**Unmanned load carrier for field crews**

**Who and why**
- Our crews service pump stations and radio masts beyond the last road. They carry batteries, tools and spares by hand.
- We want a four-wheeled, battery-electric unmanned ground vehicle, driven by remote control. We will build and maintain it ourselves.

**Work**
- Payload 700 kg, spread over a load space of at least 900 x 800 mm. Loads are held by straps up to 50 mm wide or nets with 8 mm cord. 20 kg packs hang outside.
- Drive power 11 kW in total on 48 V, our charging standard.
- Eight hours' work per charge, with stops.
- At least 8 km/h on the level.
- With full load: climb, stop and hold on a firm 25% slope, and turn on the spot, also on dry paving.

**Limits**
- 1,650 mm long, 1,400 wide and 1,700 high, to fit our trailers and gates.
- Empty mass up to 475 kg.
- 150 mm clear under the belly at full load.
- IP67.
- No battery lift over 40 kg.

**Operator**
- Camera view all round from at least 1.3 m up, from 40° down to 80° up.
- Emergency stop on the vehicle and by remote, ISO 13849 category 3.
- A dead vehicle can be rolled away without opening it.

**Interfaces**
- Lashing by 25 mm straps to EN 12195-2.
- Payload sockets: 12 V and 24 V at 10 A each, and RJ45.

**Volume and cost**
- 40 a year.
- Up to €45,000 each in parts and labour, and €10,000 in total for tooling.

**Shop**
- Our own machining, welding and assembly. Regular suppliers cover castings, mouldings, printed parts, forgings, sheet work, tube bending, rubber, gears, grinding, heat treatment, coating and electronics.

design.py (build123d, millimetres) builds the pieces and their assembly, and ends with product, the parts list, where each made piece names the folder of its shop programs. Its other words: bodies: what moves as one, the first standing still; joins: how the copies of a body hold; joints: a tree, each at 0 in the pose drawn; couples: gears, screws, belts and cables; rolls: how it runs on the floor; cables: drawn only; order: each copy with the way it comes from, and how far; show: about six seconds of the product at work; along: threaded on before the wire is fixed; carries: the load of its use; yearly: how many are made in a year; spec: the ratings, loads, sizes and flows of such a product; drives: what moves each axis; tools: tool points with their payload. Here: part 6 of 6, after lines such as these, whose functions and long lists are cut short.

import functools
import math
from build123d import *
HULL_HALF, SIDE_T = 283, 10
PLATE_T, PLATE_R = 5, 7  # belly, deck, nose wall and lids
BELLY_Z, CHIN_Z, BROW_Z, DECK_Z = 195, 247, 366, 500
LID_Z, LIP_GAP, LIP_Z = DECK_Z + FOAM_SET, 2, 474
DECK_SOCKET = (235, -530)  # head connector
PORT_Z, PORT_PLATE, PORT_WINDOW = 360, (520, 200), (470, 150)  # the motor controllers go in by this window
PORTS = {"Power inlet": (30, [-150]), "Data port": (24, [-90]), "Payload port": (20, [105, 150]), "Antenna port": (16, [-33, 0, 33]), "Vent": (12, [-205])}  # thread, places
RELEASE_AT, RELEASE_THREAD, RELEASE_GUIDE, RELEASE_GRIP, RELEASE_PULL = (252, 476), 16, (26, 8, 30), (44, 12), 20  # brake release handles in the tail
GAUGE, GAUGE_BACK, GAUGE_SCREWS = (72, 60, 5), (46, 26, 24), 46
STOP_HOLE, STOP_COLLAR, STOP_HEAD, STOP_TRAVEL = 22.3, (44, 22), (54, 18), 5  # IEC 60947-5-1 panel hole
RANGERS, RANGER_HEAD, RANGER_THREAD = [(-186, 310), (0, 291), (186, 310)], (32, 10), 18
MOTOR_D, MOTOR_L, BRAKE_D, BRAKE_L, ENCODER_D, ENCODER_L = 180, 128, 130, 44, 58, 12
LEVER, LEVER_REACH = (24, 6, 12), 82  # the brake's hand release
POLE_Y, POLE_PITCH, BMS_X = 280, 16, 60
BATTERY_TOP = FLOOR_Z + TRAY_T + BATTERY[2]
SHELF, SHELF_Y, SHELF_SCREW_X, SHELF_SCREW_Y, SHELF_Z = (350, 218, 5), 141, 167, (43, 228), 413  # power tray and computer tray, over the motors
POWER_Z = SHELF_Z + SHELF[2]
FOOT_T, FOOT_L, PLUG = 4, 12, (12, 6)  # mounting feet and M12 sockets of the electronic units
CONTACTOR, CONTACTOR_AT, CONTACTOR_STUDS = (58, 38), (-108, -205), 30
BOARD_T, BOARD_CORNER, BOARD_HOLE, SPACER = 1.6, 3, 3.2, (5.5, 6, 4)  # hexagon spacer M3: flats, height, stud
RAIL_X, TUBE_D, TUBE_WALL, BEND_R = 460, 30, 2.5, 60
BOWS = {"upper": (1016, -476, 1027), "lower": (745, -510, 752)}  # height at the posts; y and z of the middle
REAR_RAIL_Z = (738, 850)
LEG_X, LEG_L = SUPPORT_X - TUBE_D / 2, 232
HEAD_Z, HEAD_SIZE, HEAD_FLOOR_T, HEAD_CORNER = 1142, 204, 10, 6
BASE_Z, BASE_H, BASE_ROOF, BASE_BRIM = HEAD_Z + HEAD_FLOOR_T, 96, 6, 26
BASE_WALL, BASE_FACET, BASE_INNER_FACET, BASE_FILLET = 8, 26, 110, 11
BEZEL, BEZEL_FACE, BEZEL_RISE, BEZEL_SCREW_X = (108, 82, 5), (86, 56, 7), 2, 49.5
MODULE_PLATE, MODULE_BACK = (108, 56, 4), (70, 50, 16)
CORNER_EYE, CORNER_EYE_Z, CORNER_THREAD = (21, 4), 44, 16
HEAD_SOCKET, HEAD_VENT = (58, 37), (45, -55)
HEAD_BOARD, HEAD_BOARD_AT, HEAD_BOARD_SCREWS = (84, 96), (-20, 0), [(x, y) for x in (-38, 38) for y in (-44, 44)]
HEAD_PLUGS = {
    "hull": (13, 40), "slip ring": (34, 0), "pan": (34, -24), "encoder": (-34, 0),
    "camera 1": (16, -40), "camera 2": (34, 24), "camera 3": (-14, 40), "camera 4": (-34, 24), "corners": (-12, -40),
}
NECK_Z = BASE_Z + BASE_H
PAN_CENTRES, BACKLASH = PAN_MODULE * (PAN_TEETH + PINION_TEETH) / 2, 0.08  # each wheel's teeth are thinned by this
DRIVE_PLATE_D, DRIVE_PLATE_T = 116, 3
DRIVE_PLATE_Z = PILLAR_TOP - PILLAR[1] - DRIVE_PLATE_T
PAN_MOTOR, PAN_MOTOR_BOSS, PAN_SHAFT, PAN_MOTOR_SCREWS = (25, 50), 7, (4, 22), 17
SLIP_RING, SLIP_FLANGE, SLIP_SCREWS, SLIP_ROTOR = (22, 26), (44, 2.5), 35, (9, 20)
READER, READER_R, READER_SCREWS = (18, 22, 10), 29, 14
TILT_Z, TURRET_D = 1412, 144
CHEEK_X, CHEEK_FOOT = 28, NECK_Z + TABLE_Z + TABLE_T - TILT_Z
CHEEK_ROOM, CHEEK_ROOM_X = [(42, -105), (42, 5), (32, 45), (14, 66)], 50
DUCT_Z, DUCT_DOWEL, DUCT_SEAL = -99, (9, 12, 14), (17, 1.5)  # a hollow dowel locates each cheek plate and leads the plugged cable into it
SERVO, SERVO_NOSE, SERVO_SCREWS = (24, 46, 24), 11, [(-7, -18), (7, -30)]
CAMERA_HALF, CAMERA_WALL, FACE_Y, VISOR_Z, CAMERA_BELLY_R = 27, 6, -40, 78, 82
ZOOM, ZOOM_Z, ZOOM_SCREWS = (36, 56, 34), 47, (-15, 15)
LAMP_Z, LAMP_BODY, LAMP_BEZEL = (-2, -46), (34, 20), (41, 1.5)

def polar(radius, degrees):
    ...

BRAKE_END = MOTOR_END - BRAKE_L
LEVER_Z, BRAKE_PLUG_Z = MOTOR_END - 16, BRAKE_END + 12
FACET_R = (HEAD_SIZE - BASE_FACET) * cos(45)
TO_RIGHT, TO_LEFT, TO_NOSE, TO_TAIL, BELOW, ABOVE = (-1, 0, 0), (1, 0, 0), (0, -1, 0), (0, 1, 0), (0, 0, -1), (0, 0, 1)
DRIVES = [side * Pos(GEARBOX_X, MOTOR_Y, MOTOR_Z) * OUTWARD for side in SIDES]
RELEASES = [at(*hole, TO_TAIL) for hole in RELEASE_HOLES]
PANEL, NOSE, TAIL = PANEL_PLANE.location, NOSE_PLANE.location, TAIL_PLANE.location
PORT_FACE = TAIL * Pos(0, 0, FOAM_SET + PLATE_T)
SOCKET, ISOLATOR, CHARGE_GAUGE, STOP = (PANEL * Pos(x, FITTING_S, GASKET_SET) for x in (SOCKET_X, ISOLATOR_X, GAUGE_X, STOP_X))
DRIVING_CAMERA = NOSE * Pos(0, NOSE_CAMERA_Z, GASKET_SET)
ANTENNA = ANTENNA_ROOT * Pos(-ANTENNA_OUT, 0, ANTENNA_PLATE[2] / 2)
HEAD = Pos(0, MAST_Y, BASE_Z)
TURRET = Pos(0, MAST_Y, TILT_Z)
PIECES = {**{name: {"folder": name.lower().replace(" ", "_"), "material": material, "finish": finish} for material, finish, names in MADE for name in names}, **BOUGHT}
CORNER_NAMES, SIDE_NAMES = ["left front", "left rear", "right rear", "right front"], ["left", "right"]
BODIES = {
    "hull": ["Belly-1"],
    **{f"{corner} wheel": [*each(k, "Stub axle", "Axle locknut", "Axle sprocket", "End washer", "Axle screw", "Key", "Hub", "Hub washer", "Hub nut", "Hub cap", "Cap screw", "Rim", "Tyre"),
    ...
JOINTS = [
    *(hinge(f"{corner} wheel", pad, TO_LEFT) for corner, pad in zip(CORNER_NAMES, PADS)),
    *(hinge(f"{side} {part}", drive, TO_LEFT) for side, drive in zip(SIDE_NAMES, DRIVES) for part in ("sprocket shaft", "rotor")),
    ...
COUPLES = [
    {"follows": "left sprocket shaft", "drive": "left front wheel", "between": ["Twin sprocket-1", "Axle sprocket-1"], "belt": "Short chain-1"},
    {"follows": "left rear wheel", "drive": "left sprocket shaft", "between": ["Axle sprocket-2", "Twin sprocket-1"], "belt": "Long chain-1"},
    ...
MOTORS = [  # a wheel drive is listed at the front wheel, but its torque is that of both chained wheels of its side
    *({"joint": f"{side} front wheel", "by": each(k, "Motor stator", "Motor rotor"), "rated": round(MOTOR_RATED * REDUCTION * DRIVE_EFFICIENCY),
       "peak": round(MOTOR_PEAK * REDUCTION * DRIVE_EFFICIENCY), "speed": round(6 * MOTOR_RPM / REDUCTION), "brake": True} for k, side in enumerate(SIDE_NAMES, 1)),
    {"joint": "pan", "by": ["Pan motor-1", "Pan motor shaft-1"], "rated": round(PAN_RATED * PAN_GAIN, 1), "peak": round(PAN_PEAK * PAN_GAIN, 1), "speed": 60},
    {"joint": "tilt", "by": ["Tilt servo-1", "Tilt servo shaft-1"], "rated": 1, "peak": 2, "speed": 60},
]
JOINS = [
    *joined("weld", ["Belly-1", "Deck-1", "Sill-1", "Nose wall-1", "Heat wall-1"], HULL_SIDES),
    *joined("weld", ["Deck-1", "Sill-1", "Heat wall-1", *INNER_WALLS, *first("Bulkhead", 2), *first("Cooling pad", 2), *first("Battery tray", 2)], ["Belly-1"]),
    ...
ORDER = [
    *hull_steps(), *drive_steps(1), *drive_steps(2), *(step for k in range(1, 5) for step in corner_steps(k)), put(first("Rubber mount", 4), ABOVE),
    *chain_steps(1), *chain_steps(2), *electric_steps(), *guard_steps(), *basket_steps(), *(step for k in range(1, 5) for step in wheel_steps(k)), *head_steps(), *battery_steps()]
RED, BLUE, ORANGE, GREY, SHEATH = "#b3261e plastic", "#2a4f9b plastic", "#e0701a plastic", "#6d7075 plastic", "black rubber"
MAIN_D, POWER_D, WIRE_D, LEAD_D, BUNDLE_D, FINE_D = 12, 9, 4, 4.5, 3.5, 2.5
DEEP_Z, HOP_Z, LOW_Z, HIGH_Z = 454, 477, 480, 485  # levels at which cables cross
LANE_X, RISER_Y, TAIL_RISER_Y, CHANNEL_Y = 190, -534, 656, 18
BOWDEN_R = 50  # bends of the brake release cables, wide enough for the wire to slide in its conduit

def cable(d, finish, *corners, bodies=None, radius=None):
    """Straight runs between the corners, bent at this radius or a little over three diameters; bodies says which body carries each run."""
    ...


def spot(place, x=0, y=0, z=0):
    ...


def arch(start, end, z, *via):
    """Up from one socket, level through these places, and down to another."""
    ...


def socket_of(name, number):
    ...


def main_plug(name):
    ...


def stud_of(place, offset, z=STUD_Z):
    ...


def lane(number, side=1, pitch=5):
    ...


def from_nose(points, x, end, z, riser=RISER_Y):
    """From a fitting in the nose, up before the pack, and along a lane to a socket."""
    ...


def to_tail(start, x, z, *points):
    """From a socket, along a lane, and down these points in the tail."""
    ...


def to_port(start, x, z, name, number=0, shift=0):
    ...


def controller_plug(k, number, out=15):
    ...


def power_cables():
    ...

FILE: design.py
def signal_cables():
    bms = {(s, end): (s * BMS_X, end * POLE_Y, BATTERY_TOP + PLUG[1]) for s in (-1, 1) for end in (-1, 1)}
    coil, inlet = stud_of(CONTACTOR_AT, (19, 0), POWER_Z + CONTACTOR[1] + PLUG[1]), (*DECK_SOCKET, DECK_Z - 12)
    relay = [socket_of("Safety relay", k) for k in range(6)]
    runs = [
        (RED, *arch(socket_of("Control converter", 1), main_plug("supply"), LOW_Z)),
        *((RED, *arch(socket_of(name, number), socket_of("Payload fuses", k), LOW_Z)) for k, (name, number) in enumerate((("Converter 12 V", 3), ("Converter 24 V", 1)))),
        *((RED, *to_port(socket_of("Payload fuses", 2 + k), lane(9 + k), LOW_Z, "Payload port", k)) for k in (0, 1)),
        (RED, *arch(socket_of("Converter 12 V", 1), socket_of("Computer", 0), HIGH_Z, (44, -14), (-70, 14))),
        (RED, *arch(socket_of("Converter 12 V", 2), socket_of("Network switch", 2), HIGH_Z, (62, 20))),
        (GREY, *arch(coil, main_plug("contactor"), HIGH_Z, (-10, -140))), (GREY, *arch(coil, relay[2], HIGH_Z, (0, -150), (70, -20))),
        (GREY, *arch(main_plug("safety"), relay[0], HIGH_Z)), (GREY, *arch(relay[3], socket_of("Stop receiver", 0), HIGH_Z)),
        (GREY, *from_nose([spot(STOP, z=z) for z in (-42, -70)], lane(6), relay[1], HIGH_Z, RISER_Y + 10)),
        (GREY, *from_nose([spot(CHARGE_GAUGE, z=z) for z in (-GAUGE_BACK[2], -55)], lane(4), main_plug("gauge"), HIGH_Z, RISER_Y + 5)),
        (GREY, *from_nose([spot(SOCKET, 0, 6, z) for z in (-28, -50)], lane(5, -1), main_plug("charger"), HIGH_Z, RISER_Y + 9)),
        (GREY, *to_port(main_plug("inlet"), lane(3), LOW_Z, "Power inlet")),
        *((GREY, *from_nose([spot(NOSE, *place, z) for z in (-24, -50)], lane(4 - k), main_plug(f"ranger {k}"), HIGH_Z, RISER_Y + 5 * (k - 3))) for k, place in enumerate(RANGERS, 1)),
        (BLUE, *from_nose([spot(DRIVING_CAMERA, z=z) for z in (-12, -40)], lane(5), socket_of("Network switch", 1), HIGH_Z)),
        (GREY, *arch(main_plug("battery"), bms[1, 1], HIGH_Z)), (GREY, *arch(bms[-1, 1], bms[1, -1], HIGH_Z, (-10, 150), (75, 0))),
        (GREY, *arch(main_plug("computer"), socket_of("Computer", 3), HIGH_Z)), (GREY, *arch(socket_of("Computer", 2), socket_of("Navigation unit", 0), HIGH_Z)),
        (BLUE, *arch(socket_of("Computer", 1), socket_of("Network switch", 0), HIGH_Z)), (BLUE, *arch(socket_of("Radio", 1), socket_of("Network switch", 3), HIGH_Z)),
        (BLUE, *to_port(socket_of("Network switch", 4), lane(2, -1), HIGH_Z, "Data port")),
        *((SHEATH, *to_port(socket_of(name, number), x, HIGH_Z, "Antenna port", k))
          for k, (name, number, x) in enumerate((("Radio", 0, lane(1, -1)), ("Navigation unit", 1, lane(1)), ("Stop receiver", 1, lane(2))))),
        *((finish, inlet, (*DECK_SOCKET, 470), (x, -480, 470), (x, -380, HIGH_Z), (x, end[1], HIGH_Z), (*end[:2], HIGH_Z), end)
          for finish, x, end in ((GREY, lane(7), main_plug("head")), (BLUE, lane(8), socket_of("Network switch", 5)))),
        (GREY, *to_tail(main_plug("drives"), lane(5), LOW_Z, *controller_plug(1, 2))), (GREY, *controller_plug(1, 3, 25)[::-1], *controller_plug(0, 2, 25)),
        *((GREY, *to_tail(relay[4 + k], lane(4 - 4 * k), HIGH_Z, *controller_plug(k, 1))) for k in (0, 1)),
    ]
    bowdens = []
    for k, (s, drive, side) in enumerate(zip((1, -1), DRIVES, SIDE_NAMES)):
        brake, encoder, lever = spot(drive, BRAKE_D / 2 + PLUG[1], 0, BRAKE_PLUG_Z), spot(drive, ENCODER_D / 2 + PLUG[1], 0, BRAKE_END - ENCODER_L / 2), spot(drive, LEVER_REACH, LEVER[1] / 2, LEVER_Z)
        y, guide = -s * CHANNEL_Y, spot(RELEASES[k], z=-RELEASE_GUIDE[2])
        runs += [(GREY, brake, *arch((brake[0], y, brake[2]), main_plug(f"{side} brake"), LOW_Z, *[(-110, -24), (20, -14)] * (1 - k))),
                 (GREY, encoder, *to_tail((encoder[0], y, encoder[2]), lane(13, -s), DEEP_Z, *controller_plug(k, 0, 22)))]
        bowdens.append((SHEATH, lever, (lever[0], y - 7 * s, SHELF_Z - 20), (lever[0], y - 7 * s, DEEP_Z), (lane(15, -s), y - 7 * s, DEEP_Z), (lane(15, -s), 480, DEEP_Z),
                        (guide[0], 580, guide[2]), guide))  # the Bowden cable of the hand release
    return [cable(LEAD_D, *run) for run in runs] + [cable(LEAD_D, *run, radius=BOWDEN_R) for run in bowdens]


def outside_cables():
    """The head cable is tied behind a leg, the lower rail and a mast post, and the antenna's three leads behind the lower rear rail; ties and plugs aren't drawn."""
    (x, y), behind, rail = DECK_SOCKET, BOWS["lower"][1] + 26, BOWS["lower"][2]
    head, inside = spot(HEAD, *HEAD_SOCKET, -HEAD_FLOOR_T - 18), LEG_X - TUBE_D / 2 - 7
    cables = [cable(7, SHEATH, (x, y, DECK_Z + 18), (inside, y, 545), (inside, behind, 600), (inside, behind, rail), (head[0], behind, rail), (head[0], behind, 820), (*head[:2], 900), head)]
    for s, port_x in zip((-1, 0, 1), PORTS["Antenna port"][1]):
        port, stud, z = spot(PORT_FACE, port_x, 0, 18), spot(ANTENNA, 4 * s, 0, -20), REAR_RAIL_Z[0] + 4 * s
        cables.append(cable(4, SHEATH, port, (port_x, 720, PORT_Z), (port_x, 720, 480), (-HULL_HALF, 690, z - 80), (-330, stud[1], z), (*stud[:2], z), stud))
    return cables

def head_cables():
    top, slip = SPACER[1] + BOARD_T, BASE_H + DRIVE_PLATE_Z
    plugs = {name: (HEAD_BOARD_AT[0] + x, HEAD_BOARD_AT[1] + y, top) for name, (x, y) in HEAD_PLUGS.items()}
    back_of_camera, reader = HEAD_SIZE / 2 - BASE_WALL - BEZEL[2] - MODULE_PLATE[2] - MODULE_BACK[2], slip + DRIVE_PLATE_T + READER[2] / 2
    feed = arch((*HEAD_SOCKET, 12 - HEAD_FLOOR_T), plugs["hull"], 26)
    runs = [[plugs["slip ring"], (*plugs["slip ring"][:2], 16), (0, 0, 34), (0, 0, slip - SLIP_RING[1])],
            [plugs["pan"], (*plugs["pan"][:2], 28), (PAN_CENTRES, plugs["pan"][1], 28), (PAN_CENTRES, -PAN_MOTOR[0] / 2, 28)],
            [plugs["encoder"], (*plugs["encoder"][:2], 25), (-63, -8, 55), (-63, -8, reader), (-READER_R - READER[0] / 2, -8, reader)]]
    for k, (x, y) in enumerate(((-10, -back_of_camera), (back_of_camera, 22), (-25, back_of_camera), (-back_of_camera, 22)), 1):
        runs.append([plugs[f"camera {k}"], (*plugs[f"camera {k}"][:2], 34), (x, y, 34)])
    for a in (45, 135, 225, 315):
        runs.append([*arch(plugs["corners"], (*polar(85, a), CORNER_EYE_Z), 20), (*polar(FACET_R - 24, a), CORNER_EYE_Z)])
    foot, well, under = NECK_Z + DRIVE_PLATE_Z + SLIP_ROTOR[1] - TILT_Z, CHEEK_ROOM_X + 4, ZOOM_Z - ZOOM[2] / 2
    turret = [([(2, 0, foot), (2, 0, DUCT_Z), (well, 0, DUCT_Z), (well, 0, SERVO_NOSE - SERVO[1])], ["turret"] * 3),
              ([(-2, 0, foot), (-2, 0, DUCT_Z), (-well, 0, DUCT_Z), (-well, 0, 0), (-CHEEK_X, 0, 0), (-5, 0, 0), (-5, 0, under)], ["turret"] * 4 + ["camera"] * 2),
              *(([(6, y, under), (6, y, z), (6, FACE_Y + LAMP_BODY[1] - 2, z)], ["camera"] * 2) for y, z in zip((10, 20), LAMP_Z))]
    return [cable(LEAD_D, GREY, *(spot(HEAD, *p) for p in feed)), *(cable(FINE_D, GREY, *(spot(HEAD, *p) for p in run)) for run in runs),
            *(cable(BUNDLE_D if "turret" in on else FINE_D, GREY, *(spot(TURRET, *p) for p in run), bodies=on) for run, on in turret)]


CABLES = [*power_cables(), *signal_cables(), *outside_cables(), *head_cables()]

PAYLOAD_KG = 700
product = {
    "name": "Four-wheeled skid-steer carrier robot",
    "yearly": 40,
    "pieces": PIECES,
    "bodies": BODIES,
    "joins": JOINS,
    "joints": JOINTS,
    "couples": COUPLES,
    "drives": MOTORS,
    "rolls": {"along": list(TO_NOSE), "wheels": [[f"{corner} wheel", f"Tyre-{k}"] for k, corner in enumerate(CORNER_NAMES, 1)]},
    "tools": [{"on": "Rear lid-1", "at": [0, 0, LID_Z + PLATE_T], "payload_kg": PAYLOAD_KG}],  # the load is spread over both lids and the wings
    "carries": [{"on": ["Front lid-1", "Rear lid-1", "Left wing-1", "Right wing-1"], "newtons": round(9.81 * PAYLOAD_KG, -1)}],
    "cables": CABLES,
    "order": ORDER,
    "show": [
        {"move": {"roll": 900, "pan": 60}, "seconds": 1.5},
        {"move": {"tilt": 70}, "seconds": 1},
        {"light": True, "seconds": 0.5},
        {"move": {"pan": -150, "tilt": -30}, "seconds": 1.5},
        {"move": {"roll": 0, "pan": 0, "tilt": 0}, "seconds": 1.5},
        {"move": {"stop button": -STOP_TRAVEL}, "seconds": 0.3},
    ],
    "spec": {"grams": 410000, "volts": 48, "watts": 11000, "ip": 67, "run_hours": 8},  # watts at full power; the eight hours are at a mean of 800 W
}
